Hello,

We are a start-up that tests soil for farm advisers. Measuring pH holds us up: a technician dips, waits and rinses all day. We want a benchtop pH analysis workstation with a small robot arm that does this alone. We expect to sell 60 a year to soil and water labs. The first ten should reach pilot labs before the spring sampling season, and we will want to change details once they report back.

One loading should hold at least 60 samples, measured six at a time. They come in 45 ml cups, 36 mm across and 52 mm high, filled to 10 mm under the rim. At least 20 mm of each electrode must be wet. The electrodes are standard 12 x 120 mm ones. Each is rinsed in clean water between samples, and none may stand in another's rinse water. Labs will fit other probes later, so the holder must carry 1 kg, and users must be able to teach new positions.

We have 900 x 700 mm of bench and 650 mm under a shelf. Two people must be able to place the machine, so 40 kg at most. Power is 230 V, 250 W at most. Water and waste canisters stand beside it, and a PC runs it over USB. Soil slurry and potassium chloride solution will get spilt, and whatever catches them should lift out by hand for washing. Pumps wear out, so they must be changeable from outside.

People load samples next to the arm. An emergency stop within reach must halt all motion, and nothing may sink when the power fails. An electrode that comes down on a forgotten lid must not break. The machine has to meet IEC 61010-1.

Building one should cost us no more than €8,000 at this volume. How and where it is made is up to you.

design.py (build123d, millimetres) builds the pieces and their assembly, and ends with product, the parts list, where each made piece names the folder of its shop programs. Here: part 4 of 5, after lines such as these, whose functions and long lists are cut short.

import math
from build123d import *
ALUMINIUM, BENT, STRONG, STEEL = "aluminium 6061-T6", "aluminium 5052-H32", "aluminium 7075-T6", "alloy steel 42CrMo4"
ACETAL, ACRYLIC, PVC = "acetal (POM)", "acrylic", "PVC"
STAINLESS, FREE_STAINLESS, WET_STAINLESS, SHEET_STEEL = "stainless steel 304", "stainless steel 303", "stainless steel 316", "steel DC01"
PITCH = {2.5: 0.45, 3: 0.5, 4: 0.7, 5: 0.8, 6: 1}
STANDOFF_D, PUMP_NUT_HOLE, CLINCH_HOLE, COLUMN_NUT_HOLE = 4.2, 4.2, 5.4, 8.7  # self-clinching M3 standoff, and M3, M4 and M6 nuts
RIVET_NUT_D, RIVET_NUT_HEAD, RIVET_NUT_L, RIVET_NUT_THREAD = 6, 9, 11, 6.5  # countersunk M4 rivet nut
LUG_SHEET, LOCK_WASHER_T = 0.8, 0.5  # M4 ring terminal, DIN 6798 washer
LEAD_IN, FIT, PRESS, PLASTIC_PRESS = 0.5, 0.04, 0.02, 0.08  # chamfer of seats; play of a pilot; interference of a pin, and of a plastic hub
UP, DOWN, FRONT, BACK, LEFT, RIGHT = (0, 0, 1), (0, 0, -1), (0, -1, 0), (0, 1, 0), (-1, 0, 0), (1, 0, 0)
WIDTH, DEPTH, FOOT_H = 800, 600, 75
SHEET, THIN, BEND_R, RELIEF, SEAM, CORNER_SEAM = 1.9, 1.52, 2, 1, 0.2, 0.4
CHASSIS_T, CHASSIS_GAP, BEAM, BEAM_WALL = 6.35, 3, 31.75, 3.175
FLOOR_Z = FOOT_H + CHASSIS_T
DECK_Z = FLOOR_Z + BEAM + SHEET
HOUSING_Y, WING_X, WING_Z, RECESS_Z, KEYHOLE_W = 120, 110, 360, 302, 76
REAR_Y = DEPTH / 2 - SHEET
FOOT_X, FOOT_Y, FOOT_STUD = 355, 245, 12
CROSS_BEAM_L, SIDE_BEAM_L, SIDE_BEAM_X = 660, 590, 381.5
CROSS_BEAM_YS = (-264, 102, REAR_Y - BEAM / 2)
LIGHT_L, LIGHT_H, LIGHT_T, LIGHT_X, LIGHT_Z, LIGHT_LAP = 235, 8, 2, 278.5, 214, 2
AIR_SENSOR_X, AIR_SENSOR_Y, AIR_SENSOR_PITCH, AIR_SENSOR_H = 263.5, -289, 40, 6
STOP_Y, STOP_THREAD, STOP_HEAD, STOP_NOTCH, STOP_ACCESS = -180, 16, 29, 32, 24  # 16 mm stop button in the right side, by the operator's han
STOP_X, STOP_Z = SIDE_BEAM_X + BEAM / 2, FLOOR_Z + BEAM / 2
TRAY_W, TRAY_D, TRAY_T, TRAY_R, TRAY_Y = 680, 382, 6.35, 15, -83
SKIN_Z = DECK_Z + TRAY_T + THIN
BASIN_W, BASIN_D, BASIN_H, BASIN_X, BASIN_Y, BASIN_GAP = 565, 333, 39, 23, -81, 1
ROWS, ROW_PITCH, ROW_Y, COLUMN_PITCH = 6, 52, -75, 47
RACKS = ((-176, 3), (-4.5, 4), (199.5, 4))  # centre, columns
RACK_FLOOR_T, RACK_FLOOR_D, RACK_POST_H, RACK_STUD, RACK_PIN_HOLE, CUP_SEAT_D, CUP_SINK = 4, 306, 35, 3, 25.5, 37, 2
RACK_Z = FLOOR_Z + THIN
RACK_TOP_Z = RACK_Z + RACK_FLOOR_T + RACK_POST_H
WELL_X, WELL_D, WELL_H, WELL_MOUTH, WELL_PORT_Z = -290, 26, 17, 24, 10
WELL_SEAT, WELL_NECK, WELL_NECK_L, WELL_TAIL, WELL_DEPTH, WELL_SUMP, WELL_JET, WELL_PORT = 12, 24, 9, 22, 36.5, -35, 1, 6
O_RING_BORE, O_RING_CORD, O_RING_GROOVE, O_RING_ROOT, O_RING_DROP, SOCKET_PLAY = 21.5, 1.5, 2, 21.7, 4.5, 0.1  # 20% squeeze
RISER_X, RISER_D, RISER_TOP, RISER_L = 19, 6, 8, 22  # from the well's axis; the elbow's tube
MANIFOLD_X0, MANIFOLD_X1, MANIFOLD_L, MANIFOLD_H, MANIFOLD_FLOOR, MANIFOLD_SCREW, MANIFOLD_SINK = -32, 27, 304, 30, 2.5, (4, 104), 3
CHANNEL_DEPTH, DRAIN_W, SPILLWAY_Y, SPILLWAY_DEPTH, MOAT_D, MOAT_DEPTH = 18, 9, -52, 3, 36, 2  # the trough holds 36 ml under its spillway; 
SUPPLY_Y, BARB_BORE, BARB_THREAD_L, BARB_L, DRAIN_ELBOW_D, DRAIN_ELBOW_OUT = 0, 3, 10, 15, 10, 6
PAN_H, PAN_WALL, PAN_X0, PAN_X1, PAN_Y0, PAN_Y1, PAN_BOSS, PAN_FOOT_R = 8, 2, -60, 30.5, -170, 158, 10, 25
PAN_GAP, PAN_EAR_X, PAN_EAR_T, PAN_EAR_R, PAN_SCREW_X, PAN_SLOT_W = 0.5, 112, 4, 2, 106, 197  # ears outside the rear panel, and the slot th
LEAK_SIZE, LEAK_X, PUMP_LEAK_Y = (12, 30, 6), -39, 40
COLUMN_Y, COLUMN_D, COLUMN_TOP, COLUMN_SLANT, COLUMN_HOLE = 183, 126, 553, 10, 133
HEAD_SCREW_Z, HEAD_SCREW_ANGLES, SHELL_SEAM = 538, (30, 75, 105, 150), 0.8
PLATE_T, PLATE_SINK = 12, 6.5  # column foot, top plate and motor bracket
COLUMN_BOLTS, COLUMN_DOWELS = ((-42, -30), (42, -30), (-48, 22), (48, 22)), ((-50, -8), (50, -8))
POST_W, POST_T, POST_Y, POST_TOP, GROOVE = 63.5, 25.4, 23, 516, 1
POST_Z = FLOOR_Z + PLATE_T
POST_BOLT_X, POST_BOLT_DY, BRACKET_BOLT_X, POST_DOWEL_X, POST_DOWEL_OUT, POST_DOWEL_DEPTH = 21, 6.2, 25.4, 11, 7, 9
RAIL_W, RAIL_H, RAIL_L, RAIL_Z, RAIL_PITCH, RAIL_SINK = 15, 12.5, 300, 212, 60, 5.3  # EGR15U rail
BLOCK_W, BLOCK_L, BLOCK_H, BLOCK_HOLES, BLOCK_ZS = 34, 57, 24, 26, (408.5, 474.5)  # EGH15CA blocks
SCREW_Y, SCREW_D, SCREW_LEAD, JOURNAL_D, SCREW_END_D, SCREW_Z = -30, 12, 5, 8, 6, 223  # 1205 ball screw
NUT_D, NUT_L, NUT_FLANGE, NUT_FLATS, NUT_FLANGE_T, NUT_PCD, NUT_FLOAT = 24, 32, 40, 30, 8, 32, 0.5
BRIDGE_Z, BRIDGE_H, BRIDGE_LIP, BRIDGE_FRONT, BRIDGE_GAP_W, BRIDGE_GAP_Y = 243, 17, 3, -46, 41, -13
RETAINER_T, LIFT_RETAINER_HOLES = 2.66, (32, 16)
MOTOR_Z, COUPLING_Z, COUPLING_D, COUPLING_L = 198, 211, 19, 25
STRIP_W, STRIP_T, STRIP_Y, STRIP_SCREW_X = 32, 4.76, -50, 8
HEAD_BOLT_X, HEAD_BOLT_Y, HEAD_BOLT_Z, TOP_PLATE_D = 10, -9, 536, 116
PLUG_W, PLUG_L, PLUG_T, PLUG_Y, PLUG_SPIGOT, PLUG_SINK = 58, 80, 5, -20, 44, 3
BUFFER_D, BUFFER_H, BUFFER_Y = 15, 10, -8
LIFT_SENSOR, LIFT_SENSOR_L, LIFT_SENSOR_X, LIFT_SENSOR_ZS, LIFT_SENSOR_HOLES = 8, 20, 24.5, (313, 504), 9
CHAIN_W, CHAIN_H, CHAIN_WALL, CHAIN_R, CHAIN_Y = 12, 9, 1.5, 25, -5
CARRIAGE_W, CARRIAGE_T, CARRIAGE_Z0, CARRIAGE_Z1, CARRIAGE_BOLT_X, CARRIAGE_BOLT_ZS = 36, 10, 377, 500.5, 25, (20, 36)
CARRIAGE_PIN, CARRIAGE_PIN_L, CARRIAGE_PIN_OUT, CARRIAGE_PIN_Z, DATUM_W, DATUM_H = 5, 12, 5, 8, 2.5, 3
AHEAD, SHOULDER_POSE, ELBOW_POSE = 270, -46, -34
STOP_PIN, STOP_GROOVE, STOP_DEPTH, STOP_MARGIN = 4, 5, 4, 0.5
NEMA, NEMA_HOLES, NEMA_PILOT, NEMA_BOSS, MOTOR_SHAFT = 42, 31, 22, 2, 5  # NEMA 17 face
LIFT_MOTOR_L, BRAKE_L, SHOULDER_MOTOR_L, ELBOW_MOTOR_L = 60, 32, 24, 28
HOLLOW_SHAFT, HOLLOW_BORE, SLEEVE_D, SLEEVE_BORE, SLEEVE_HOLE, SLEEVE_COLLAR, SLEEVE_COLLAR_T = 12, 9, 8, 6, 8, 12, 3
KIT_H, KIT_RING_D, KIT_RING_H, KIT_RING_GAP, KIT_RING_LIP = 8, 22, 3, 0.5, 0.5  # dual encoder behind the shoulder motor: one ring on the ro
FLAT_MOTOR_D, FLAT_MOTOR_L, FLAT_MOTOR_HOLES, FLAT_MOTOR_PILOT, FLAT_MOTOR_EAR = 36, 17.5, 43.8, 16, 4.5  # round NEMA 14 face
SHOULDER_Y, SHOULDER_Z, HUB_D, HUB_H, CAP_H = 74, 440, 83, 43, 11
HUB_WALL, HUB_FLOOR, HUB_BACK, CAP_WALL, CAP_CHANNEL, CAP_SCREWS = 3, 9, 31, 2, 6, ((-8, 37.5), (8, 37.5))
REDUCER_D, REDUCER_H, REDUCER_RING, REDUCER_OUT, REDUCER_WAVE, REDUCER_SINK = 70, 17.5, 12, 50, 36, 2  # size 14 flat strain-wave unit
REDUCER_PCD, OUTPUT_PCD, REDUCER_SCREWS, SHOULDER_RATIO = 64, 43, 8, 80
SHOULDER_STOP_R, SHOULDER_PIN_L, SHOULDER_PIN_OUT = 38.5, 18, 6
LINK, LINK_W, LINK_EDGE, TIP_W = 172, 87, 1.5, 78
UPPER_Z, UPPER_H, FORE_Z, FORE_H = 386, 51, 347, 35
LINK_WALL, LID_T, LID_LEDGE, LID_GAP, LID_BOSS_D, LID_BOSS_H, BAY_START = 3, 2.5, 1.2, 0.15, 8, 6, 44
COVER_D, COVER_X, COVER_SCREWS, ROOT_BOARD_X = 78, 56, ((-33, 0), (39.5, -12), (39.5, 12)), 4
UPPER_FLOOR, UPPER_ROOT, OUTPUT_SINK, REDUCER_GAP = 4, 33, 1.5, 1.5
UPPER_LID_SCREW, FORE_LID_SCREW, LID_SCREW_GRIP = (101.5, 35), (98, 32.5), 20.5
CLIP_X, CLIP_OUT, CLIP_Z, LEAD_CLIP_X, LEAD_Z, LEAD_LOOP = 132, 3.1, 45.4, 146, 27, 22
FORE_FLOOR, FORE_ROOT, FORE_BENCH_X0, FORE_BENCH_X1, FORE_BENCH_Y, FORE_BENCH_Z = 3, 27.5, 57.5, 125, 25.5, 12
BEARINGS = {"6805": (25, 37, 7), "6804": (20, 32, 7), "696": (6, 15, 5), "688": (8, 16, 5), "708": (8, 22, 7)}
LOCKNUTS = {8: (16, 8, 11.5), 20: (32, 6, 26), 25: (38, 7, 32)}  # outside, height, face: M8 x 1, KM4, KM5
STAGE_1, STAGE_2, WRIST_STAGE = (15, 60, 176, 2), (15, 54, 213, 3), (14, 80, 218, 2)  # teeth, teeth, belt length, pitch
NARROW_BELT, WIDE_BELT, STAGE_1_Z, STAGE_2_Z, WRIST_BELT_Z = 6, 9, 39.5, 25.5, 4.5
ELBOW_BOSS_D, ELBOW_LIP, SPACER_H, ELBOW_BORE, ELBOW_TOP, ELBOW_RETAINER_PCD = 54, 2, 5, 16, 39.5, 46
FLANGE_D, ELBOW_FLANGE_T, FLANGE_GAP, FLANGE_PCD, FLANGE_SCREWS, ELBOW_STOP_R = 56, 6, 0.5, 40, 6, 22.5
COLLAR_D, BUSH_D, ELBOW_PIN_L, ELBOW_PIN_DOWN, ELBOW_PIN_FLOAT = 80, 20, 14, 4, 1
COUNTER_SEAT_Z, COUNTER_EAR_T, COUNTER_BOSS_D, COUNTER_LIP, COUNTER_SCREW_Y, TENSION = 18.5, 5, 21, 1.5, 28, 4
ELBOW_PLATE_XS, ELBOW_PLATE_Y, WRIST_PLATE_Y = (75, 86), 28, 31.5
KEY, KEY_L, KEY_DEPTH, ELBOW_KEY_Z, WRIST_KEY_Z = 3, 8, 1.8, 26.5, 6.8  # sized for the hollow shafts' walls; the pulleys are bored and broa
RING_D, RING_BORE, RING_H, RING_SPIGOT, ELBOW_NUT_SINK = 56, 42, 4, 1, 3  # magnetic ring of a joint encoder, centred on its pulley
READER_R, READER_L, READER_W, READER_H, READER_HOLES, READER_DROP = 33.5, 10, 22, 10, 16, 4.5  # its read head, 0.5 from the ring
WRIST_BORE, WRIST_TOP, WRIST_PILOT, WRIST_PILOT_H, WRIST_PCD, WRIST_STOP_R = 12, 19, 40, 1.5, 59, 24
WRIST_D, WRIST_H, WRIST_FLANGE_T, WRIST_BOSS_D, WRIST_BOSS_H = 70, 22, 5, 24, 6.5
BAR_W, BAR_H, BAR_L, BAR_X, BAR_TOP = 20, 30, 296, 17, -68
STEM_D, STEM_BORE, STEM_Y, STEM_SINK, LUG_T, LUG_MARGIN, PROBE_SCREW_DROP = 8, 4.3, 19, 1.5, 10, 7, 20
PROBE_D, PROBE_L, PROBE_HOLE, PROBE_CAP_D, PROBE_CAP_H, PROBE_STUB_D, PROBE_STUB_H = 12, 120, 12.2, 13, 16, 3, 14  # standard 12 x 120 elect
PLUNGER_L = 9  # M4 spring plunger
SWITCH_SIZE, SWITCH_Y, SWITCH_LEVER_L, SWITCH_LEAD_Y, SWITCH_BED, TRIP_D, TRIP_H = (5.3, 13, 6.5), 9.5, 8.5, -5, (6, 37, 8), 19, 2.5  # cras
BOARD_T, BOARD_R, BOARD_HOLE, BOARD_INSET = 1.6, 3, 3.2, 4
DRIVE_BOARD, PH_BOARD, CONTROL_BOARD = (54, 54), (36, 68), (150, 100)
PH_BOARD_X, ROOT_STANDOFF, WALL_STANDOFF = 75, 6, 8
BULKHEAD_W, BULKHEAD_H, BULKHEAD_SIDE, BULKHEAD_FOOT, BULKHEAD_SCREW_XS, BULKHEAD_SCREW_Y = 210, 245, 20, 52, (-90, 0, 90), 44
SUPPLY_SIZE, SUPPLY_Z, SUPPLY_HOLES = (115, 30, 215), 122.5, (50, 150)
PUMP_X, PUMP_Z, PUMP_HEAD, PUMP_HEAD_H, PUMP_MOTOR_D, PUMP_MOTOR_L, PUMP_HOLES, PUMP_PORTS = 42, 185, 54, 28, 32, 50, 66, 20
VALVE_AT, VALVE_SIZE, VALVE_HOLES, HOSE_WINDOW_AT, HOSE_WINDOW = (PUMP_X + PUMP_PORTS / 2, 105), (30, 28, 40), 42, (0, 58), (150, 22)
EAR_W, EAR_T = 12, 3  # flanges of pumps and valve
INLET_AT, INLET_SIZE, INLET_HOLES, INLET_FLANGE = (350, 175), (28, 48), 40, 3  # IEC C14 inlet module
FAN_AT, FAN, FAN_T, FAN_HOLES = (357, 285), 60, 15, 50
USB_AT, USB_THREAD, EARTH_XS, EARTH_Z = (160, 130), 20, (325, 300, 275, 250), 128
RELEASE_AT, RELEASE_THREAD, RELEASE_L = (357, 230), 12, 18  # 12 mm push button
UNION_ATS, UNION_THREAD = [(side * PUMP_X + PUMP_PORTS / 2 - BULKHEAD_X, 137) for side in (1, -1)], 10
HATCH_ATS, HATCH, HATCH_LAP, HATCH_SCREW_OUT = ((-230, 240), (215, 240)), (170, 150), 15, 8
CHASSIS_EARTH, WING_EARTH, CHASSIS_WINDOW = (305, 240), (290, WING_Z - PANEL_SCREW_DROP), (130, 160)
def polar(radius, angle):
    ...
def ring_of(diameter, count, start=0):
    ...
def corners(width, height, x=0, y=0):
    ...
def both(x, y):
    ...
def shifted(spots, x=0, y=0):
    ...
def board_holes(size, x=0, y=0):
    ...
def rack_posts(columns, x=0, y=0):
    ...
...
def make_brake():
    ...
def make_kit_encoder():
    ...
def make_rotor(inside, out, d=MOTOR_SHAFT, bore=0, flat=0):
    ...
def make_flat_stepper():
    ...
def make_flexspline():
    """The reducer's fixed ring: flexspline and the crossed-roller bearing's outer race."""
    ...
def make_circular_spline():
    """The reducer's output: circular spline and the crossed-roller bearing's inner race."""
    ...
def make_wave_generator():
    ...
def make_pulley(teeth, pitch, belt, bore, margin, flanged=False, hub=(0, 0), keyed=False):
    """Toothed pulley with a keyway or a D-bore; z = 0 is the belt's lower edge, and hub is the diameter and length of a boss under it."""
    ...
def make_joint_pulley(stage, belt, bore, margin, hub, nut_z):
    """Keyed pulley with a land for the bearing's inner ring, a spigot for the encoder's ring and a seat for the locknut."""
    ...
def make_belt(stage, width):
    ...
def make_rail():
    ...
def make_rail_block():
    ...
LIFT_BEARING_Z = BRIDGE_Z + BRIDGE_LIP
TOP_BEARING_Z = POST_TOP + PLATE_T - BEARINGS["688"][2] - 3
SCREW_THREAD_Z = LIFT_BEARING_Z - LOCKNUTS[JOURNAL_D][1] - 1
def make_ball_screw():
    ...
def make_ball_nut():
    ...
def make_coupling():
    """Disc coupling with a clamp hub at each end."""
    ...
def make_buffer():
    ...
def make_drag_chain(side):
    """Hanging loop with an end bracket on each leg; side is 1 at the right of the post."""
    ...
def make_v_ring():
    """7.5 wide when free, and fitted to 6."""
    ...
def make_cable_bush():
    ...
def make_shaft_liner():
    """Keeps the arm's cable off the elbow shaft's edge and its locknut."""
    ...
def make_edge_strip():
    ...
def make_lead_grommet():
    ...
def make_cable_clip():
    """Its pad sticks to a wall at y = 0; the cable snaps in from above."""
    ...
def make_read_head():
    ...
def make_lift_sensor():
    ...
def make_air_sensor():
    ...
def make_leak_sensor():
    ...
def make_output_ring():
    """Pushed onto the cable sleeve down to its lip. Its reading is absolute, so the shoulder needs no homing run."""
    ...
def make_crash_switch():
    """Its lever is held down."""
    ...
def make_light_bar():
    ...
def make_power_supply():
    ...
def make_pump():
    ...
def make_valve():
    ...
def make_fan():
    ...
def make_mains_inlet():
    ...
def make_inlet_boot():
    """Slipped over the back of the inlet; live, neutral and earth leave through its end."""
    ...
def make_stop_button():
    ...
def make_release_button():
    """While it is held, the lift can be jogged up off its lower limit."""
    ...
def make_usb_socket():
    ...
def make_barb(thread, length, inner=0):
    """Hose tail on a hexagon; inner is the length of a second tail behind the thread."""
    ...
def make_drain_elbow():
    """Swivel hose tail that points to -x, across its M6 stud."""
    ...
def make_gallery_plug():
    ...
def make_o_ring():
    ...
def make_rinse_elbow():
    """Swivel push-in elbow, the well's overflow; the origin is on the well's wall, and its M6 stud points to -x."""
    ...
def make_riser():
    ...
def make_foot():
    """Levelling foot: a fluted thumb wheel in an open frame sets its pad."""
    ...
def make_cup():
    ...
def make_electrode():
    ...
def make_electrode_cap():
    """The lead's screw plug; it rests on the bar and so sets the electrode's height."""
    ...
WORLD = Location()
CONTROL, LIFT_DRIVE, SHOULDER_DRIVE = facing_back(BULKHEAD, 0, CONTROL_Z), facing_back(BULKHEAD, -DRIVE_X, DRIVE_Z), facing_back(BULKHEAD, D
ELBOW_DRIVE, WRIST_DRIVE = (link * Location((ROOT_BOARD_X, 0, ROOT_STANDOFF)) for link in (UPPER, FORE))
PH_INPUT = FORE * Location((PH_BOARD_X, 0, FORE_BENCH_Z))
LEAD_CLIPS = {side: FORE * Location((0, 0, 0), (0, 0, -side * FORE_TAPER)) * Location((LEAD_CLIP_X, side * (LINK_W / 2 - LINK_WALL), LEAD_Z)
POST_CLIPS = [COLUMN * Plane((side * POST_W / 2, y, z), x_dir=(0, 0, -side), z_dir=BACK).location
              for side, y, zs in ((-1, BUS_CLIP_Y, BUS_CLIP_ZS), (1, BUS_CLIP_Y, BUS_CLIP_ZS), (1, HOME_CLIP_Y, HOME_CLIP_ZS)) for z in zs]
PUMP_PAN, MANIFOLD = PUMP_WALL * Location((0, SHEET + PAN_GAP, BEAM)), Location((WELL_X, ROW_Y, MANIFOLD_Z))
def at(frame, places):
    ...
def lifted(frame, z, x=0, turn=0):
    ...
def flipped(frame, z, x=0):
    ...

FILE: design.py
if __name__ == "__main__":
    cap = {size: make_cap_screw(*size) for size in ((2.5, 6), (2.5, 12), (3, 8), (3, 10), (3, 16), (3, 20), (3, 25), (4, 10), (4, 12), (4, 16), (4, 20), (4, 35), (4, 55), (5, 20), (5, 30), (5, 40), (6, 16))}
    button = {size: make_button_screw(*size) for size in ((3, 6), (3, 8), (3, 10), (4, 6), (4, 8), (4, 12), (4, 25))}
    sunk = {length: make_sunk_screw(3, length) for length in (10, 12, 16)}
    inner, outer = {name: make_inner_ring(name) for name in BEARINGS}, {name: make_outer_ring(name) for name in BEARINGS}
    foot, foot_nut, cross_beam, side_beam, dowel, clinch_nut, lug = make_foot(), make_nut(FOOT_STUD, 18, 10.8), make_cross_beam(), make_side_beam(), make_dowel(6, 16), make_clinch_nut(), make_earth_lug()
    cup, well, rinse_elbow, riser, rack_top, rack_floor, rack_post = make_cup(), make_well(), make_rinse_elbow(), make_riser(), make_rack_top(), make_rack_floor(), make_rack_post()
    wall_standoff, root_standoff, drive_board, pump, union, union_nut = make_standoff(WALL_STANDOFF), make_standoff(ROOT_STANDOFF), make_drive_board(), make_pump(), make_barb(UNION_THREAD, 10, 12), make_nut(UNION_THREAD, 14, 4)
    rail_block, buffer, lift_sensor, root_cover, read_head, key, stem = make_rail_block(), make_buffer(), make_lift_sensor(), make_root_cover(), make_read_head(), make_key(), make_stem()
    electrode, electrode_cap, set_screw, cable_clip = make_electrode(), make_electrode_cap(), make_plunger(), make_cable_clip()
    rack_stud, earth_stud, earth_nut, lock_washer, rivet_nut = make_stud(RACK_STUD), make_stud(4), make_nut(4, 7, 3.2), tube(8, 4.3, LOCK_WASHER_T), make_rivet_nut()
    fan_nut, inlet_nut = make_nyloc(4, 7, 3.2, 5), make_nyloc(3, 5.5, 2.4, 4)
    column_nut, service_cover, leak_sensor, o_ring, gallery_plug = make_clinch_nut(6, COLUMN_NUT_HOLE, 11, 4), make_service_cover(), make_leak_sensor(), make_o_ring(), make_gallery_plug()
    encoder_ring, pump_nut, pan_peg = tube(RING_D, RING_BORE, RING_H), make_clinch_nut(3, PUMP_NUT_HOLE, 6.3, 1.5), make_standoff(WALL_STANDOFF)
    carriage_dowel, crash_switch, trip_collar = make_dowel(CARRIAGE_PIN, CARRIAGE_PIN_L), make_crash_switch(), make_trip_collar()
    thumb_screw = make_thumb_screw()
    stud_seats = *[lifted(place, 0, turn=90) for place in on_y(EARTH_ATS, REAR_Y)], lifted(on_y([WING_EARTH], REAR_Y - SHEET)[0], 0, turn=-90)
    earth_seats = Location((*CHASSIS_EARTH, FLOOR_Z), (0, 0, 180)), *stud_seats
    rack_post_spots = [spot for x, columns in RACKS for spot in rack_posts(columns, x, ROW_Y)]
    lift_bearing_zs = (LIFT_BEARING_Z, LIFT_BEARING_Z + BEARINGS["708"][2])
    board_places = [(CONTROL, CONTROL_BOARD), (LIFT_DRIVE, DRIVE_BOARD), (SHOULDER_DRIVE, DRIVE_BOARD), (ELBOW_DRIVE, DRIVE_BOARD), (WRIST_DRIVE, DRIVE_BOARD), (PH_INPUT, PH_BOARD)]
    WRIST = lifted(FORE, 0, LINK)

    assembly = Compound(children=[
        Location((0, 0, FOOT_H)) * make_chassis(),  # Chassis-1
        *[place * foot for place in on_z(FEET, 0)],  # Levelling foot
        *[Location((x, y, FLOOR_Z), (0, 0, 30)) * foot_nut for x, y in FEET],  # Foot nut
        *[Location((0, y, FLOOR_Z + BEAM / 2), (0, 0, 180 * (i == 1))) * cross_beam for i, y in enumerate(CROSS_BEAM_YS)],  # Cross beam
        *[place * rivet_nut for place in on_y(BEAM_NUTS, REAR_Y, BACK)],  # Rivet nut
        *[Location((side * SIDE_BEAM_X, 0, FLOOR_Z + BEAM / 2), (0, 0, 90)) * side_beam for side in (-1, 1)],  # Side beam
        *[place * cap[4, 10] for place in on_z(BEAM_SCREWS, FLOOR_Z + BEAM_WALL)],  # Beam screw
        *[place * dowel for place in at(COLUMN, on_z(COLUMN_DOWELS, FOOT_H) + on_z(POST_DOWELS, POST_Z + POST_DOWEL_OUT, DOWN))],  # Column dowel
        *[place * column_nut for place in at(COLUMN, on_z(COLUMN_BOLTS, FOOT_H, DOWN))],  # Column nut
        Location((BASIN_X, BASIN_Y, FLOOR_Z)) * make_basin(),  # Basin-1
        Location((WELL_X, ROW_Y, FLOOR_Z)) * make_well_pan(),  # Well pan-1
        PUMP_PAN * make_pump_pan(),  # Pump pan-1
        *[place * thumb_screw for place in on_y(PAN_SCREWS, DEPTH / 2 + PAN_EAR_T, BACK)],  # Pan thumb screw
        *[place * leak_sensor for place in (MANIFOLD * Location((LEAK_X, SPILLWAY_Y, 0)), PUMP_PAN * Location((0, PUMP_LEAK_Y, PAN_WALL)))],  # Leak sensor
        Location((AIR_SENSOR_X, AIR_SENSOR_Y, FLOOR_Z)) * make_air_sensor(),  # Air temperature sensor-1
        *[place * cap[4, 20] for place in on_z(AIR_SENSOR_SCREWS, FLOOR_Z + AIR_SENSOR_H)],  # Air sensor screw
        *[lifted(place, LOCK_WASHER_T) * lug for place in earth_seats],  # Earth lug
        *[place * lock_washer for place in earth_seats],  # Earth washer
        lifted(earth_seats[0], LUG_SHEET + LOCK_WASHER_T) * button[4, 8],  # Earth screw-1
        *[lifted(place, -SHEET) * earth_stud for place in stud_seats],  # Earth stud
        *[lifted(place, LUG_SHEET + LOCK_WASHER_T) * earth_nut for place in stud_seats],  # Earth nut
        BULKHEAD * make_electric_bulkhead(),  # Electric bulkhead-1
        lifted(BULKHEAD, BULKHEAD_H) * make_edge_strip(),  # Edge strip-1
        *[place * wall_standoff for place in at(BULKHEAD, on_y(WALL_STANDOFFS, 0, BACK))],  # Wall standoff
        BULKHEAD * on_y([(0, SUPPLY_Z)], 0)[0] * make_power_supply(),  # Power supply-1
        *[place * button[4, 6] for place in at(BULKHEAD, on_y(corners(*SUPPLY_HOLES, 0, SUPPLY_Z), SHEET, BACK))],  # Supply screw
        CONTROL * make_control_board(),  # Controller board-1
        *[place * drive_board for place in (LIFT_DRIVE, SHOULDER_DRIVE, ELBOW_DRIVE, WRIST_DRIVE)],  # Drive board
        PH_INPUT * make_ph_board(),  # pH board-1
        *[frame * place * button[3, 6] for frame, size in board_places for place in on_z(board_holes(size), BOARD_T)],  # Board screw
        PUMP_WALL * make_pump_bulkhead(),  # Pump bulkhead-1
        PUMP_WALL * on_y([(PUMP_X, PUMP_Z)], SHEET, BACK)[0] * pump,  # Peristaltic pump-1
        PUMP_WALL * on_y([(-PUMP_X, PUMP_Z)], SHEET, BACK)[0] * make_pump(),  # Drain pump-1
        PUMP_WALL * on_y([VALVE_AT], SHEET, BACK)[0] * make_valve(),  # Water valve-1
        *[place * button[3, 8] for place in at(PUMP_WALL, on_y(PUMP_SCREWS, SHEET + EAR_T, BACK))],  # Pump screw
        *[place * pump_nut for place in at(PUMP_WALL, on_y(PUMP_SCREWS, 0))],  # Pump nut
        *[place * pan_peg for place in at(PUMP_WALL, on_y(shifted(PAN_PEGS, y=BEAM), 0, BACK))],  # Pan peg
        *[place * button[4, 8] for place in on_z(BULKHEAD_SCREWS, FLOOR_Z + SHEET)],  # Bulkhead screw
        WORLD * make_deck(),  # Deck-1
        Location((0, -REAR_Y, 0)) * make_front_plate(),  # Front plate-1
        WORLD * make_recess_panel(),  # Recess panel-1
        WORLD * make_left_wing(),  # Left wing-1
        WORLD * make_right_wing(),  # Right wing-1
        *[place * clinch_nut for place in on_y(PANEL_SCREWS, REAR_Y - SHEET) + on_y(HATCH_SCREWS + PAN_SCREWS, REAR_Y)],  # Clinch nut
        on_y([(LIGHT_X, LIGHT_Z)], HOUSING_Y)[0] * make_light_strip(),  # Light strip-1
        on_y([(LIGHT_X, LIGHT_Z)], HOUSING_Y + SHEET, BACK)[0] * make_light_bar(),  # LED bar-1
        Location((0, DEPTH / 2, 0)) * make_rear_panel(),  # Rear panel-1
        *[place * button[4, 8] for place in on_y(PANEL_SCREWS, DEPTH / 2, BACK)],  # Panel screw
        *[place * button[4, 12] for place in on_y(BEAM_NUTS, DEPTH / 2, BACK)],  # Lower panel screw
        *[Location((x, DEPTH / 2 + THIN, z)) * service_cover for x, z in HATCH_ATS],  # Service cover
        *[place * button[4, 8] for place in on_y(HATCH_SCREWS, DEPTH / 2 + THIN, BACK)],  # Service cover screw
        on_y([FAN_AT], REAR_Y)[0] * make_fan(),  # Fan-1
        *[place * button[4, 25] for place in on_y(FAN_SCREWS, DEPTH / 2, BACK)],  # Fan screw
        *[place * fan_nut for place in on_y(FAN_SCREWS, REAR_Y - FAN_T)],  # Fan nut
        on_y([INLET_AT], REAR_Y, BACK)[0] * make_mains_inlet(),  # Mains inlet-1
        on_y([INLET_AT], REAR_Y, BACK)[0] * make_inlet_boot(),  # Inlet boot-1
        *[place * button[3, 10] for place in on_y(INLET_SCREWS, DEPTH / 2, BACK)],  # Inlet screw
        *[place * inlet_nut for place in on_y(INLET_SCREWS, REAR_Y - INLET_FLANGE)],  # Inlet nut
        on_x([(STOP_Y, STOP_Z)], STOP_X)[0] * make_stop_button(),  # Stop button-1
        on_x([(STOP_Y, STOP_Z)], STOP_X - BEAM_WALL, LEFT)[0] * tube(STOP_THREAD + 4, STOP_THREAD, 5),  # Stop button nut-1
        on_y([USB_AT], DEPTH / 2, BACK)[0] * make_usb_socket(),  # USB socket-1
        on_y([USB_AT], REAR_Y)[0] * make_nut(USB_THREAD, 24, 5),  # USB socket nut-1
        on_y([RELEASE_AT], DEPTH / 2, BACK)[0] * make_release_button(),  # Limit release button-1
        on_y([RELEASE_AT], REAR_Y)[0] * make_nut(RELEASE_THREAD, 16, 3),  # Limit release nut-1
        *[place * union for place in on_y(UNION_ATS, DEPTH / 2, BACK)],  # Hose union
        *[place * union_nut for place in on_y(UNION_ATS, REAR_Y)],  # Union nut
        Location((0, 0, DECK_Z)) * make_tray(),  # Tray-1
        Location((0, 0, DECK_Z + TRAY_T)) * make_tray_skin(),  # Tray skin-1
        *[place * cap[5, 40] for place in on_z(TRAY_SCREWS, DECK_Z)],  # Tray screw
        *[place * well for place in on_z(WELLS, SKIN_Z)],  # Rinse well
        *[place * o_ring for place in on_z(WELLS, SKIN_Z - WELL_SEAT - O_RING_DROP)],  # Well O-ring
        *[place * rinse_elbow for place in on_z(shifted(WELLS, WELL_D / 2), SKIN_Z + WELL_PORT_Z)],  # Rinse elbow
        *[place * riser for place in on_z(RISERS, SKIN_Z + RISER_TOP - RISER_L)],  # Riser tube
        MANIFOLD * make_manifold(),  # Manifold-1
        *[place * gallery_plug for place in at(MANIFOLD, gallery_ends())],  # Gallery plug
        *[place * cap[4, 35] for place in at(MANIFOLD, on_z(MANIFOLD_SCREWS, MANIFOLD_H - MANIFOLD_SINK))],  # Manifold screw
        MANIFOLD * supply_port() * make_barb(6, BARB_THREAD_L),  # Hose barb-1
        MANIFOLD * drain_port() * make_drain_elbow(),  # Drain elbow-1
        Location((RACKS[0][0], ROW_Y, RACK_TOP_Z)) * make_narrow_rack_top(),  # Narrow rack top-1

        Location((RACKS[0][0], ROW_Y, RACK_Z)) * make_narrow_rack_floor(),  # Narrow rack floor-1
        *[Location((x, ROW_Y, RACK_TOP_Z)) * rack_top for x, _ in RACKS[1:]],  # Rack top
        *[Location((x, ROW_Y, RACK_Z)) * rack_floor for x, _ in RACKS[1:]],  # Rack floor
        *[place * rack_stud for place in on_z(rack_post_spots, RACK_TOP_Z + THIN, DOWN)],  # Rack stud
        *[place * rack_post for place in on_z(rack_post_spots, RACK_Z + RACK_FLOOR_T)],  # Rack post
        *[place * sunk[10] for place in on_z(rack_post_spots, RACK_Z, DOWN)],  # Rack screw
        *[place * cup for place in on_z(CUPS, RACK_Z + RACK_FLOOR_T - CUP_SINK)],  # Sample cup

        lifted(COLUMN, FLOOR_Z) * make_column_foot(),  # Column foot-1
        *[place * cap[6, 16] for place in at(COLUMN, on_z(COLUMN_BOLTS, POST_Z - PLATE_SINK))],  # Column bolt
        COLUMN * make_post(),  # Column post-1
        *[place * cap[6, 16] for place in at(COLUMN, on_z(POST_BOLTS, FLOOR_Z + PLATE_SINK, DOWN) + on_z(TOP_BOLTS, POST_TOP + PLATE_T - PLATE_SINK))],  # Post bolt
        COLUMN * Location((0, RAIL_Y, RAIL_Z)) * make_rail(),  # Lift rail-1
        *[place * cap[4, 16] for place in at(COLUMN, on_y(RAIL_SCREWS, RAIL_Y - RAIL_H + RAIL_SINK))],  # Rail screw
        *[place * lift_sensor for place in at(COLUMN, on_y([(LIFT_SENSOR_X, z) for z in LIFT_SENSOR_ZS], POST_Y))],  # Lift limit sensor
        *[place * cap[2.5, 12] for place in at(COLUMN, on_y(LIFT_SENSOR_SCREWS, POST_Y - LIFT_SENSOR))],  # Limit sensor screw
        lifted(COLUMN, BRIDGE_Z) * make_bearing_bridge(),  # Bearing bridge-1
        *[lifted(LIFT_AXIS, z) * outer["708"] for z in lift_bearing_zs],  # Thrust bearing outer ring
        *[lifted(LIFT_AXIS, z) * inner["708"] for z in lift_bearing_zs],  # Thrust bearing inner ring
        lifted(LIFT_AXIS, BRIDGE_Z + BRIDGE_H) * make_lift_retainer(),  # Lift retainer-1
        *[place * button[3, 8] for place in at(LIFT_AXIS, on_z(corners(*LIFT_RETAINER_HOLES), BRIDGE_Z + BRIDGE_H + RETAINER_T))],  # Lift retainer screw
        *[place * cap[5, 30] for place in at(COLUMN, on_y(BRACKET_BOLTS, POST_Y + POST_T - 5.5, BACK))],  # Bracket bolt
        LIFT_AXIS * make_ball_screw(),  # Ball screw-1
        flipped(LIFT_AXIS, LIFT_BEARING_Z) * make_locknut(JOURNAL_D),  # Lift locknut-1
        lifted(LIFT_AXIS, COUPLING_Z) * make_coupling(),  # Coupling-1
        lifted(COLUMN, MOTOR_Z) * make_motor_bracket(),  # Motor bracket-1
        lifted(LIFT_AXIS, MOTOR_Z) * make_stepper(LIFT_MOTOR_L, MOTOR_SHAFT, 0),  # Lift motor-1
        lifted(LIFT_AXIS, MOTOR_Z) * make_rotor(LIFT_MOTOR_L + BRAKE_L - 6, 24),  # Lift rotor-1
        lifted(LIFT_AXIS, MOTOR_Z - LIFT_MOTOR_L) * make_brake(),  # Lift brake-1
        *[place * cap[3, 16] for place in at(LIFT_AXIS, on_z(NEMA_SCREWS, MOTOR_Z + PLATE_T))],  # Lift motor screw
        *[place * buffer for place in at(COLUMN, on_z([(0, BUFFER_Y)], MOTOR_Z + PLATE_T) + on_z([(0, BUFFER_Y)], POST_TOP, DOWN))],  # Buffer
        lifted(COLUMN, POST_TOP) * make_top_plate(),  # Top plate-1
        lifted(LIFT_AXIS, TOP_BEARING_Z) * outer["688"],  # Top bearing outer ring-1
        lifted(LIFT_AXIS, TOP_BEARING_Z) * inner["688"],  # Top bearing inner ring-1
        COLUMN * make_front_strip(),  # Front strip-1
        *[place * sunk[12] for place in at(COLUMN, on_y(STRIP_SCREWS, STRIP_Y - STRIP_T))],  # Strip screw
        COLUMN * make_drag_chain(1),  # Right drag chain-1
        COLUMN * make_drag_chain(-1),  # Left drag chain-1
        *[place * button[3, 8] for place in at(COLUMN, on_x(CHAIN_SCREWS, POST_W / 2 + CHAIN_WALL) + on_x(CHAIN_SCREWS, -POST_W / 2 - CHAIN_WALL, LEFT))],  # Chain screw
        COLUMN * make_column_head(),  # Column head-1
        *[place * cap[4, 16] for place in at(COLUMN, on_z(HEAD_BOLTS, HEAD_BOLT_Z))],  # Head bolt
        COLUMN * HEAD_TOP.location * Location((0, PLUG_Y, 0)) * make_column_cap(),  # Column cap-1
        COLUMN * make_right_column_shell(),  # Right column shell-1
        COLUMN * make_left_column_shell(),  # Left column shell-1
        *[place * button[3, 8] for place in at(COLUMN, radial(HEAD_SCREW_ANGLES, COLUMN_D, HEAD_SCREW_Z))],  # Shell screw

        *[COLUMN * Location((0, RAIL_Y, z)) * rail_block for z in BLOCK_ZS],  # Rail block
        COLUMN * make_carriage_plate(),  # Carriage plate-1
        *[place * cap[4, 10] for place in at(COLUMN, on_y(BLOCK_SCREWS, CARRIAGE_Y - CARRIAGE_T + 4.5))],  # Block screw
        *[place * cap[5, 20] for place in at(COLUMN, on_y(shifted(CARRIAGE_BOLTS, y=SHOULDER_Z), CARRIAGE_Y, BACK))],  # Carriage bolt
        COLUMN * Location((CARRIAGE_W / 2, 0, 0)) * make_lift_flag(),  # Lift flag-1
        *[place * button[3, 8] for place in at(COLUMN, on_x(FLAG_SCREWS, CARRIAGE_W / 2 + THIN))],  # Flag screw
        SHOULDER * make_shoulder_housing(),  # Shoulder housing-1
        *[place * carriage_dowel for place in at(SHOULDER, on_y(CARRIAGE_PINS, HOUSING_BACK + CARRIAGE_PIN_OUT))],  # Carriage dowel
        lifted(LIFT_AXIS, SHOULDER_Z) * make_ball_nut(),  # Ball nut-1
        *[place * cap[4, 16] for place in at(LIFT_AXIS, on_z(NUT_SCREWS, SHOULDER_Z - NUT_FLANGE_T, DOWN))],  # Ball nut screw
        flipped(SHOULDER, HUB_FLOOR) * make_stepper(SHOULDER_MOTOR_L, HOLLOW_SHAFT, 180),  # Shoulder motor-1
        flipped(SHOULDER, HUB_FLOOR) * make_rotor(SHOULDER_MOTOR_L + KIT_RING_H + KIT_RING_GAP, 18, HOLLOW_SHAFT, HOLLOW_BORE, 8),  # Shoulder rotor-1
        lifted(SHOULDER, HUB_FLOOR + SHOULDER_MOTOR_L) * make_kit_encoder(),  # Shoulder encoder-1
        lifted(SHOULDER, HUB_FLOOR + SHOULDER_MOTOR_L + KIT_RING_GAP) * tube(KIT_RING_D, HOLLOW_SHAFT, KIT_RING_H),  # Shoulder encoder ring-1
        *[place * cap[3, 8] for place in at(SHOULDER, on_z(NEMA_SCREWS, REDUCER_SINK + 3.3, DOWN))],  # Shoulder motor screw
        lifted(SHOULDER, REDUCER_SINK) * make_flexspline(),  # Flexspline-1
        lifted(SHOULDER, REDUCER_SINK) * make_wave_generator(),  # Wave generator-1
        lifted(SHOULDER, REDUCER_SINK, turn=AHEAD + SHOULDER_POSE) * make_circular_spline(),  # Circular spline-1
        *[place * cap[3, 20] for place in at(SHOULDER, on_z(ring_of(REDUCER_PCD, REDUCER_SCREWS, 22.5), REDUCER_SINK - REDUCER_RING, DOWN))],  # Reducer screw
        SHOULDER * Location((0, SHOULDER_STOP_R, -SHOULDER_PIN_OUT)) * make_dowel(STOP_PIN, SHOULDER_PIN_L),  # Shoulder stop pin-1
        lifted(SHOULDER, HUB_H) * make_shoulder_cap(),  # Shoulder cap-1
        *[place * sunk[16] for place in at(SHOULDER, on_z(CAP_SCREWS, HUB_H + CAP_H))],  # Shoulder cap screw

        UPPER * make_upper_link(),  # Upper link-1
        lifted(UPPER, UPPER_ROOT) * make_cable_sleeve(),  # Cable sleeve-1
        lifted(UPPER, UPPER_ROOT + SLEEVE_L) * make_output_ring(),  # Shoulder output ring-1
        *[place * cap[3, 10] for place in at(UPPER, on_z(ring_of(OUTPUT_PCD, REDUCER_SCREWS), UPPER_ROOT, DOWN))],  # Output screw
        *[link * root_cover for link in (UPPER, FORE)],  # Root cover
        *[link * place * root_standoff for link in (UPPER, FORE) for place in on_z(board_holes(DRIVE_BOARD, ROOT_BOARD_X), 0)],  # Root standoff
        *[link * place * button[3, 8] for link in (UPPER, FORE) for place in on_z(COVER_SCREWS, 0, DOWN)],  # Cover screw
        lifted(UPPER, UPPER_H - LID_T) * make_upper_lid(),  # Upper lid-1
        *[place * cap[3, 25] for place in at(UPPER, on_z(both(*UPPER_LID_SCREW), UPPER_H - LID_T - LID_BOSS_H - LID_SCREW_GRIP, DOWN))],  # Lid screw
        lifted(UPPER, ELBOW_MOTOR_Z, ELBOW_MOTOR_X) * make_stepper(ELBOW_MOTOR_L, MOTOR_SHAFT, -90, -11.5),  # Elbow motor-1
        lifted(UPPER, ELBOW_MOTOR_Z, ELBOW_MOTOR_X) * make_rotor(ELBOW_MOTOR_L - 2, 14, flat=11.2),  # Elbow rotor-1
        lifted(UPPER, ELBOW_MOTOR_Z, ELBOW_MOTOR_X) * make_elbow_motor_plate(),  # Elbow motor plate-1
        *[place * button[3, 6] for place in at(UPPER, on_z(shifted(NEMA_SCREWS, ELBOW_MOTOR_X), ELBOW_MOTOR_Z + RETAINER_T))],  # Elbow motor screw
        *[place * button[3, 8] for place in at(UPPER, on_z(ELBOW_PLATE_SCREWS, ELBOW_MOTOR_Z + RETAINER_T))],  # Elbow plate screw
        lifted(UPPER, STAGE_1_Z, ELBOW_MOTOR_X) * make_pulley(STAGE_1[0], STAGE_1[3], NARROW_BELT, MOTOR_SHAFT + FIT, 1.2, True, (10, 3)),  # Elbow motor pulley-1
        lifted(UPPER, STAGE_1_Z, ELBOW_MOTOR_X) * make_belt(STAGE_1, NARROW_BELT),  # First elbow belt-1
        lifted(UPPER, COUNTER_TOP, COUNTER_X) * make_counter_housing(),  # Countershaft housing-1
        *[place * cap[4, 12] for place in at(UPPER, on_z(both(COUNTER_X, COUNTER_SCREW_Y), COUNTER_TOP))],  # Countershaft screw
        *[lifted(UPPER, z, COUNTER_X) * outer["696"] for z in COUNTER_BEARING_ZS],  # Counter bearing outer ring
        *[lifted(UPPER, z, COUNTER_X) * inner["696"] for z in COUNTER_BEARING_ZS],  # Counter bearing inner ring
        lifted(UPPER, COUNTER_BEARING_ZS[1] - SPACER_H, COUNTER_X) * make_counter_spacer(),  # Counter spacer-1
        lifted(UPPER, COUNTER_BEARING_ZS[1] - SPACER_H, COUNTER_X) * make_counter_inner_spacer(),  # Counter inner spacer-1
        lifted(UPPER, 0, COUNTER_X) * make_countershaft(),  # Countershaft-1
        lifted(UPPER, STAGE_2_Z, COUNTER_X) * make_pulley(STAGE_2[0], STAGE_2[3], WIDE_BELT, BEARINGS["696"][0], 1.2, True),  # Small counter pulley-1
        lifted(UPPER, STAGE_1_Z, COUNTER_X) * make_pulley(STAGE_1[1], STAGE_1[3], NARROW_BELT, BEARINGS["696"][0], 1, hub=(14, STAGE_1_Z - STAGE_2_Z - WIDE_BELT - 2.2)),  # Large counter pulley-1
        lifted(UPPER, STAGE_2_Z, COUNTER_X) * make_belt(STAGE_2, WIDE_BELT),  # Second elbow belt-1
        *[lifted(UPPER, z, LINK) * outer["6805"] for z in ELBOW_BEARING_ZS],  # Elbow bearing outer ring
        *[lifted(ELBOW, z) * inner["6805"] for z in ELBOW_BEARING_ZS],  # Elbow bearing inner ring
        lifted(UPPER, ELBOW_BEARING_ZS[1] - SPACER_H, LINK) * make_elbow_spacer(),  # Elbow spacer-1
        lifted(ELBOW, ELBOW_BEARING_ZS[1] - SPACER_H) * make_elbow_inner_spacer(),  # Elbow inner spacer-1
        lifted(UPPER, ELBOW_BOSS_Z, LINK) * make_elbow_retainer(),  # Elbow retainer-1
        *[place * button[3, 8] for place in at(UPPER, on_z(shifted(ring_of(ELBOW_RETAINER_PCD, 3, 60), LINK), ELBOW_BOSS_Z + SHEET))],  # Elbow retainer screw
        lifted(UPPER, ELBOW_READER_Z, LINK + READER_R, 180) * read_head,  # Encoder read head-1
        *[place * cap[2.5, 6] for place in at(UPPER, on_z(ELBOW_READER_SCREWS, ELBOW_READER_Z + 3))],  # Read head screw
        *[UPPER * Location((CLIP_X, side * (LINK_W / 2 - LINK_WALL), CLIP_Z), (0, 0, 90 - 90 * side)) * cable_clip for side in (-1, 1)],  # Cable clip
        *[place * cable_clip for place in (*LEAD_CLIPS.values(), *POST_CLIPS)],  # Cable clip

        ELBOW * make_elbow_shaft(),  # Elbow shaft-1
        lifted(ELBOW, -FLANGE_GAP - ELBOW_FLANGE_T - ELBOW_PIN_DOWN, -ELBOW_STOP_R) * make_dowel(STOP_PIN, ELBOW_PIN_L),  # Elbow stop pin-1
        lifted(ELBOW, ELBOW_KEY_Z, BEARINGS["6805"][0] / 2 - KEY_DEPTH) * key,  # Key-1
        lifted(ELBOW, STAGE_2_Z) * make_joint_pulley(STAGE_2, WIDE_BELT, BEARINGS["6805"][0], 0.5, (33, STAGE_2_Z - 0.5 - ELBOW_BOSS_Z), ELBOW_NUT_Z - STAGE_2_Z),  # Elbow pulley-1
        lifted(ELBOW, ELBOW_RING_Z) * encoder_ring,  # Encoder ring-1
        lifted(ELBOW, ELBOW_TOP) * make_shaft_liner(),  # Shaft liner-1
        lifted(ELBOW, ELBOW_NUT_Z) * make_locknut(BEARINGS["6805"][0]),  # Elbow locknut-1
        lifted(FORE, FORE_H) * make_elbow_collar(),  # Elbow collar-1
        FORE * make_forearm(),  # Forearm-1
        lifted(FORE, FORE_ROOT) * make_cable_bush(),  # Cable bush-1
        *[place * cap[4, 10] for place in at(FORE, on_z(ring_of(FLANGE_PCD, FLANGE_SCREWS, 30), FORE_ROOT, DOWN))],  # Flange screw
        lifted(FORE, FORE_H - LID_T) * make_forearm_lid(),  # Forearm lid-1
        *[place * cap[3, 25] for place in at(FORE, on_z(both(*FORE_LID_SCREW), FORE_H - LID_T - LID_BOSS_H - LID_SCREW_GRIP, DOWN))],  # Lid screw
        flipped(FORE, FORE_BENCH_Z + SHEET, WRIST_MOTOR_X) * make_flat_stepper(),  # Wrist motor-1
        flipped(FORE, FORE_BENCH_Z + SHEET, WRIST_MOTOR_X) * make_rotor(FLAT_MOTOR_L - 2, 10, flat=7.5),  # Wrist rotor-1
        lifted(FORE, FORE_BENCH_Z, WRIST_MOTOR_X) * make_wrist_motor_plate(),  # Wrist motor plate-1
        *[place * button[3, 6] for place in at(FORE, on_z(both(WRIST_MOTOR_X, FLAT_MOTOR_HOLES / 2), FORE_BENCH_Z, DOWN))],  # Wrist motor screw
        *[place * button[3, 8] for place in at(FORE, on_z(both(WRIST_MOTOR_X, WRIST_PLATE_Y), FORE_BENCH_Z + SHEET))],  # Wrist plate screw
        lifted(FORE, WRIST_BELT_Z, WRIST_MOTOR_X) * make_pulley(WRIST_STAGE[0], WRIST_STAGE[3], NARROW_BELT, MOTOR_SHAFT + FIT, 0.9, True),  # Wrist motor pulley-1
        lifted(FORE, WRIST_BELT_Z, WRIST_MOTOR_X) * make_belt(WRIST_STAGE, NARROW_BELT),  # Wrist belt-1
        WRIST * make_wrist_housing(),  # Wrist housing-1
        *[place * sunk[10] for place in at(WRIST, on_z(ring_of(WRIST_PCD, 4, 45), FORE_FLOOR))],  # Wrist housing screw
        *[lifted(WRIST, z) * outer["6804"] for z in WRIST_BEARING_ZS],  # Wrist bearing outer ring
        *[lifted(HEAD, z) * inner["6804"] for z in WRIST_BEARING_ZS],  # Wrist bearing inner ring
        lifted(FORE, WRIST_READER_Z, LINK - READER_R) * read_head,  # Encoder read head-2
        *[place * cap[2.5, 6] for place in at(FORE, on_z(WRIST_READER_SCREWS, WRIST_READER_Z + 3))],  # Read head screw

        HEAD * make_wrist_shaft(),  # Wrist shaft-1
        lifted(HEAD, WRIST_FLANGE_Z + WRIST_FLANGE_T) * make_v_ring(),  # V-ring-1
        lifted(HEAD, WRIST_FLANGE_Z - WRIST_BOSS_H) * make_lead_grommet(),  # Lead grommet-1
        lifted(HEAD, WRIST_FLANGE_Z, WRIST_STOP_R) * make_dowel(STOP_PIN, 8),  # Wrist stop pin-1
        lifted(HEAD, WRIST_KEY_Z, BEARINGS["6804"][0] / 2 - KEY_DEPTH) * key,  # Key-2
        lifted(HEAD, WRIST_BELT_Z) * make_joint_pulley(WRIST_STAGE, NARROW_BELT, BEARINGS["6804"][0], 1, (28, WRIST_BELT_Z - 1 - WRIST_PILOT_H), WRIST_NUT_Z - WRIST_BELT_Z),  # Wrist pulley-1
        lifted(HEAD, WRIST_RING_Z) * encoder_ring,  # Encoder ring-2
        lifted(HEAD, WRIST_NUT_Z) * make_locknut(BEARINGS["6804"][0]),  # Wrist locknut-1
        *[place * stem for place in at(HEAD, on_z(both(0, STEM_Y), BAR_TOP - STEM_SINK))],  # Stem
        lifted(HEAD, BAR_TOP) * make_probe_bar(),  # Probe bar-1
        *[place * cap[4, 55] for place in at(HEAD, on_z(both(0, STEM_Y), BAR_TOP - LUG_T, DOWN))],  # Stem screw
        *[place * electrode for place in at(HEAD, on_z([(BAR_X, y) for y in ROW_YS], BAR_TOP))],  # pH electrode
        *[place * electrode_cap for place in at(HEAD, on_z([(BAR_X, y) for y in ROW_YS], BAR_TOP))],  # Electrode cap
        *[place * trip_collar for place in at(HEAD, on_z(both(BAR_X, ROW_PITCH / 2), BAR_TOP))],  # Trip collar
        *[HEAD * Location((BAR_X, side * SWITCH_Y, BAR_TOP - SWITCH_BED[2]), (0, 0, 90 - 90 * side)) * crash_switch for side in (-1, 1)],  # Crash switch
        *[place * set_screw for place in at(HEAD, on_x([(y, BAR_TOP - PROBE_SCREW_DROP) for y in ROW_YS], BAR_X - PROBE_D / 2 - PLUNGER_L, LEFT))],  # Electrode set screw
    ])

    def made(name, material, finish, **more):
        return {name: {"folder": name.lower().replace(" ", "_"), "material": material, "finish": finish, **more}}

    def bought(title, *names, **more):
        return {name: {"bought": title, **more} for name in names}

    def unit(name, title, material, finish, grams, *threads, **more):
        return bought(title, name, material=material, finish=finish, grams=grams, **({"threads": [thread for group in threads for thread in group]} if threads else {}), **more)

    def thread(male, d, pitch, spots, z0, z1):
        return [{"male": male, "d": d, "pitch": pitch, "from": [x, y, z0], "to": [x, y, z1]} for x, y in spots]

    def tap(m, spots, z0, z1):
        return thread(False, m, PITCH[m], spots, z0, z1)

    def each(name, last, first=1):
        return [f"{name}-{i}" for i in range(first, last + 1)]

    def one(*names):
        return [f"{name}-1" for name in names]

    def put(copies, way, travel):
        return {"put": [copies] if isinstance(copies, str) else copies, "from": [round(v, 5) for v in way], "travel": travel}

    def group(name, first, *steps):
        return {"group": name, "steps": [{"put": [first] if isinstance(first, str) else first}, *steps]}

    def bearing(name, i):
        return [f"{name} outer ring-{i}", f"{name} inner ring-{i}"]

    def hinge(name, on, moves, frame, **more):
        return {"name": name, "type": "hinge", "on": on, "moves": moves, "at": list(frame.position), "axis": list(UP), **more}

    def rack(i, top, floor):
        return group(f"rack {i}", top, put(each("Rack stud", 4 * i, 4 * i - 3), UP, 12), put(each("Rack post", 4 * i, 4 * i - 3), DOWN, 12), put(floor, DOWN, 10), put(each("Rack screw", 4 * i, 4 * i - 3), DOWN, 12))

    def hooked(belt, link, rise):
        """A belt goes over its flanged pulley by the wide part of its loop."""
        return {"put": [belt], "path": [[*polar(-20, link), 0], [0, 0, rise]]}

    def root_board(i):
        return group(f"root cover {i}", f"Root cover-{i}", put(each("Root standoff", 4 * i, 4 * i - 3), DOWN, 8), put(f"Drive board-{i + 2}", UP, 10), put(each("Board screw", 12 + 4 * i, 9 + 4 * i), UP, 8))

    AXIS = [(0, 0)]
    WHITE, BLACK, ORANGE, BRIGHT = "#e4e4e4 paint", "#1e1e1e anodised", "#d47a26 paint", "aluminium"
    LIFT_MOTOR = "NEMA 17 closed-loop stepper motor 24 V 1.5 A 0.5 N m with 1000-line encoder and power-off brake 0.4 N m"
    SHOULDER_MOTOR = "NEMA 17 hollow-shaft closed-loop stepper motor 24 V 1 A 0.13 N m with through-bore dual absolute magnetic encoder, SSI and A/B"
    ELBOW_MOTOR = "NEMA 17 stepper motor 24 V 1 A 0.2 N m"
    WRIST_MOTOR = "NEMA 14 flat stepper motor 24 V 1 A 0.11 N m"
    REDUCER, BALL_SCREW = "strain wave reducer size 14, 80:1, flat hollow unit with crossed-roller bearing", "ball screw 12 x 5 with flanged nut, ends machined"
    CHAIN, WET = f"drag chain 9 x 12, R{CHAIN_R}, with end brackets and strain-relief combs", {"material": STAINLESS, "finish": "stainless steel"}
    rack_floors = ["Narrow rack floor-1", *each("Rack floor", 2)]
    cup_floors = [rack_floors[0]] * (RACKS[0][1] * ROWS) + [rack_floors[1]] * (RACKS[1][1] * ROWS) + [rack_floors[2]]

    product = {
        "name": "pH analysis workstation with SCARA robot arm",
        "yearly": 60,
        "pieces": {
            **made("Chassis", ALUMINIUM, BRIGHT), **made("Cross beam", ALUMINIUM, BRIGHT), **made("Side beam", ALUMINIUM, BRIGHT),
            **made("Deck", BENT, WHITE), **made("Front plate", BENT, WHITE), **made("Recess panel", BENT, WHITE), **made("Left wing", BENT, WHITE), **made("Right wing", BENT, WHITE),
            **made("Rear panel", BENT, WHITE), **made("Service cover", BENT, WHITE), **made("Light strip", ACRYLIC, "#62a79b plastic"), **made("Electric bulkhead", BENT, BRIGHT), **made("Pump bulkhead", BENT, BRIGHT),
            **made("Basin", PVC, "#1e1e1e plastic"), **made("Tray", ALUMINIUM, BRIGHT), **made("Tray skin", STAINLESS, "stainless steel"),
            **made("Rack top", STAINLESS, "stainless steel"), **made("Narrow rack top", STAINLESS, "stainless steel"), **made("Rack floor", ACETAL, "black plastic"), **made("Narrow rack floor", ACETAL, "black plastic"),
            **made("Rinse well", WET_STAINLESS, "polished stainless steel"), **made("Manifold", PVC, "dark grey plastic"),
            **made("Well pan", PVC, "dark grey plastic"), **made("Pump pan", PVC, "dark grey plastic"),
            **made("Column foot", ALUMINIUM, BRIGHT), **made("Column post", ALUMINIUM, BLACK), **made("Top plate", ALUMINIUM, BLACK), **made("Bearing bridge", ALUMINIUM, BLACK),
            **made("Lift retainer", ALUMINIUM, BLACK), **made("Motor bracket", ALUMINIUM, BLACK), **made("Front strip", ALUMINIUM, "#a87820 anodised"),
            **made("Right column shell", BENT, WHITE), **made("Left column shell", BENT, WHITE), **made("Column head", ALUMINIUM, ORANGE), **made("Column cap", ACRYLIC, "white plastic"),
            **made("Carriage plate", ALUMINIUM, BLACK), **made("Lift flag", SHEET_STEEL, "blackened steel"),

            **made("Shoulder housing", ALUMINIUM, WHITE), **made("Shoulder cap", ALUMINIUM, ORANGE), **made("Cable sleeve", FREE_STAINLESS, "stainless steel"),
            **made("Upper link", ALUMINIUM, WHITE), **made("Upper lid", ALUMINIUM, WHITE), **made("Forearm", ALUMINIUM, WHITE), **made("Forearm lid", ALUMINIUM, WHITE), **made("Root cover", BENT, WHITE),
            **made("Elbow motor plate", ALUMINIUM, BRIGHT), **made("Wrist motor plate", ALUMINIUM, BRIGHT), **made("Countershaft housing", ALUMINIUM, BRIGHT), **made("Countershaft", FREE_STAINLESS, "stainless steel"),
            **made("Counter spacer", ALUMINIUM, BRIGHT), **made("Counter inner spacer", ALUMINIUM, BRIGHT),
            **made("Elbow spacer", ALUMINIUM, BRIGHT), **made("Elbow inner spacer", ALUMINIUM, BRIGHT), **made("Elbow retainer", ALUMINIUM, BRIGHT),
            **made("Elbow shaft", STEEL, "blackened steel", threads=thread(True, 25, 1.5, AXIS, ELBOW_TOP, ELBOW_NUT_Z - 1)), **made("Elbow collar", ACETAL, "dark grey plastic"),
            **made("Wrist housing", ALUMINIUM, "#2c2c2c anodised"),
            **made("Wrist shaft", WET_STAINLESS, "blackened steel", threads=thread(True, 20, 1, AXIS, WRIST_TOP, WRIST_NUT_Z - 1)), **made("Stem", STRONG, BLACK), **made("Probe bar", ALUMINIUM, "#747474 anodised"),
            **made("Trip collar", ACETAL, "#262626 plastic"),
            **made("Controller board", "FR4", "green plastic"), **made("Drive board", "FR4", "green plastic"), **made("pH board", "FR4", "green plastic"),

            **bought("ISO4762 M2.5x6", "Read head screw"), **bought("ISO4762 M2.5x12", "Limit sensor screw"), **bought("ISO4762 M3x8", "Shoulder motor screw"), **bought("ISO4762 M3x10", "Output screw"),
            **bought("ISO4762 M3x16", "Lift motor screw"), **bought("ISO4762 M3x20", "Reducer screw"), **bought("ISO4762 M3x25", "Lid screw"), **bought("ISO4762 M4x35", "Manifold screw", **WET),
            **bought("ISO4762 M4x10", "Beam screw", "Block screw", "Flange screw"), **bought("ISO4762 M4x12", "Countershaft screw"), **bought("ISO4762 M4x16", "Rail screw", "Head bolt", "Ball nut screw"),
            **bought("ISO4762 M4x20", "Air sensor screw", finish="blackened steel"), **bought("ISO4762 M4x55", "Stem screw", **WET), **bought("ISO4762 M5x20", "Carriage bolt"),
            **bought("ISO4762 M5x30", "Bracket bolt"), **bought("ISO4762 M5x40", "Tray screw", **WET), **bought("ISO4762 M6x16", "Column bolt", "Post bolt"),
            **bought("ISO7380 M3x6", "Board screw", "Elbow motor screw", "Wrist motor screw"),
            **bought("ISO7380 M3x8", "Pump screw", "Lift retainer screw", "Chain screw", "Flag screw", "Shell screw", "Cover screw", "Elbow plate screw", "Elbow retainer screw", "Wrist plate screw"),
            **bought("ISO7380 M3x10", "Inlet screw"), **bought("ISO7380 M4x6", "Supply screw"), **bought("ISO7380 M4x8", "Earth screw", "Bulkhead screw", "Panel screw", "Service cover screw"),
            **bought("ISO7380 M4x12", "Lower panel screw"), **bought("ISO7380 M4x25", "Fan screw"), **bought("ISO10511 M4", "Fan nut"), **bought("ISO10511 M3", "Inlet nut"),
            **bought("ISO10642 M3x10", "Rack screw", **WET), **bought("ISO10642 M3x10", "Wrist housing screw"), **bought("ISO10642 M3x12", "Strip screw"), **bought("ISO10642 M3x16", "Shoulder cap screw"),
            **bought("ISO4032 M12", "Foot nut"), **bought("ISO4032 M4", "Earth nut"), **bought("STUD M4x10", "Earth stud"), **bought("CLINCH M3", "Pump nut"), **bought("CLINCH M4", "Clinch nut"), **bought("CLINCH M6", "Column nut"),
            **bought(f"ORING {O_RING_BORE}x{O_RING_CORD}", "Well O-ring", material="rubber EPDM"),
            **bought("STANDOFF M3x6", "Root standoff"), **bought("STANDOFF M3x8", "Wall standoff", "Pan peg"),
            # Self-clinching studs of type FHP, made for stainless sheet up to 92 HRB
            **bought("STUD M3x10", "Rack stud", material="stainless steel A286, precipitation hardened", finish="stainless steel"),
            **bought("ISO2338 5x12", "Carriage dowel"), **bought("ISO2338 6x16", "Column dowel"), **unit("Shoulder stop pin", "hardened dowel pin ISO 8734, 4 x 18", "bearing steel 100Cr6", "steel", 1.8),
            **unit("Elbow stop pin", "hardened dowel pin ISO 8734, 4 x 14", "bearing steel 100Cr6", "steel", 1.4), **unit("Wrist stop pin", "hardened dowel pin ISO 8734, 4 x 8", "stainless steel 420", "stainless steel", 0.8),
            **unit("Rack post", "hexagon spacer M3 x 35, tapped at both ends", STAINLESS, "stainless steel", 7.5, tap(3, AXIS, 1, 10), tap(3, AXIS, RACK_POST_H - 1, RACK_POST_H - 10)),
            **unit("Rivet nut", "countersunk rivet nut M4", "steel", "zinc steel", 1.3, tap(4, AXIS, RIVET_NUT_THREAD - RIVET_NUT_L, -RIVET_NUT_L)),
            **unit("Earth washer", "serrated lock washer DIN 6798 M4", "steel", "zinc steel", 0.15),
            **bought("BEARING 688", "Top bearing outer ring", "Top bearing inner ring"), **bought("BEARING 696", "Counter bearing outer ring", "Counter bearing inner ring"),
            **bought("BEARING 6805", "Elbow bearing outer ring", "Elbow bearing inner ring"), **bought("BEARING 6804", "Wrist bearing outer ring", "Wrist bearing inner ring"),
            **unit("Thrust bearing outer ring", "angular contact ball bearing 708, 8 x 22 x 7", "steel", "steel", 8), **unit("Thrust bearing inner ring", "angular contact ball bearing 708, 8 x 22 x 7", "steel", "steel", 4),
            **unit("Key", "parallel key DIN 6885 3 x 3 x 8", "steel", "steel", 0.5),
            **unit("Lift locknut", "slotted locknut M8 x 1", "steel", "blackened steel", 8, thread(False, 8, 1, AXIS, 0, LOCKNUTS[8][1])),
            **unit("Elbow locknut", "slotted locknut KM5, M25 x 1.5", "steel", "blackened steel", 30, thread(False, 25, 1.5, AXIS, 0, LOCKNUTS[25][1])),
            **unit("Wrist locknut", "slotted locknut KM4, M20 x 1", "steel", "blackened steel", 20, thread(False, 20, 1, AXIS, 0, LOCKNUTS[20][1])),
            **unit("Electrode set screw", "spring plunger M4 x 9 with acetal ball, 8 N", STAINLESS, "stainless steel", 0.5, thread(True, 4, PITCH[4], AXIS, 0, 0.5 - PLUNGER_L)),

            **unit("Lift motor", LIFT_MOTOR, "steel", "black paint", 390, tap(3, NEMA_SCREWS, 0, -5.5)), **unit("Lift rotor", LIFT_MOTOR, "steel", "steel", 17), **unit("Lift brake", LIFT_MOTOR, "steel", "dark grey paint", 170),
            **unit("Shoulder motor", SHOULDER_MOTOR, "steel", "black paint", 160, tap(3, NEMA_SCREWS, 0, -5.5)), **unit("Shoulder rotor", SHOULDER_MOTOR, "steel", "steel", 16),
            **unit("Shoulder encoder", SHOULDER_MOTOR, "PBT-GF30", "black plastic", 14), **unit("Shoulder encoder ring", SHOULDER_MOTOR, "steel", "blackened steel", 5),
            **unit("Elbow motor", ELBOW_MOTOR, "steel", "black paint", 200, tap(3, NEMA_SCREWS, 0, -5.5)), **unit("Elbow rotor", ELBOW_MOTOR, "steel", "steel", 6),
            **unit("Wrist motor", WRIST_MOTOR, "steel", "black paint", 85, tap(3, both(0, FLAT_MOTOR_HOLES / 2), 0, -FLAT_MOTOR_EAR)), **unit("Wrist rotor", WRIST_MOTOR, "steel", "steel", 4),
            **unit("Flexspline", REDUCER, "steel", "blackened steel", 180), **unit("Wave generator", REDUCER, "steel", "steel", 45),
            **unit("Circular spline", REDUCER, "steel", "blackened steel", 105, tap(3, ring_of(OUTPUT_PCD, REDUCER_SCREWS), -REDUCER_H, 6 - REDUCER_H)),
            **unit("Ball screw", BALL_SCREW, "steel", "steel", 230, thread(True, JOURNAL_D, 1, AXIS, SCREW_THREAD_Z, LIFT_BEARING_Z + 1)), **unit("Ball nut", BALL_SCREW, "steel", "steel", 130),
            **unit("Lift rail", "profile rail EGR15U, size 15, 300 long", "steel", "blackened steel", 375),
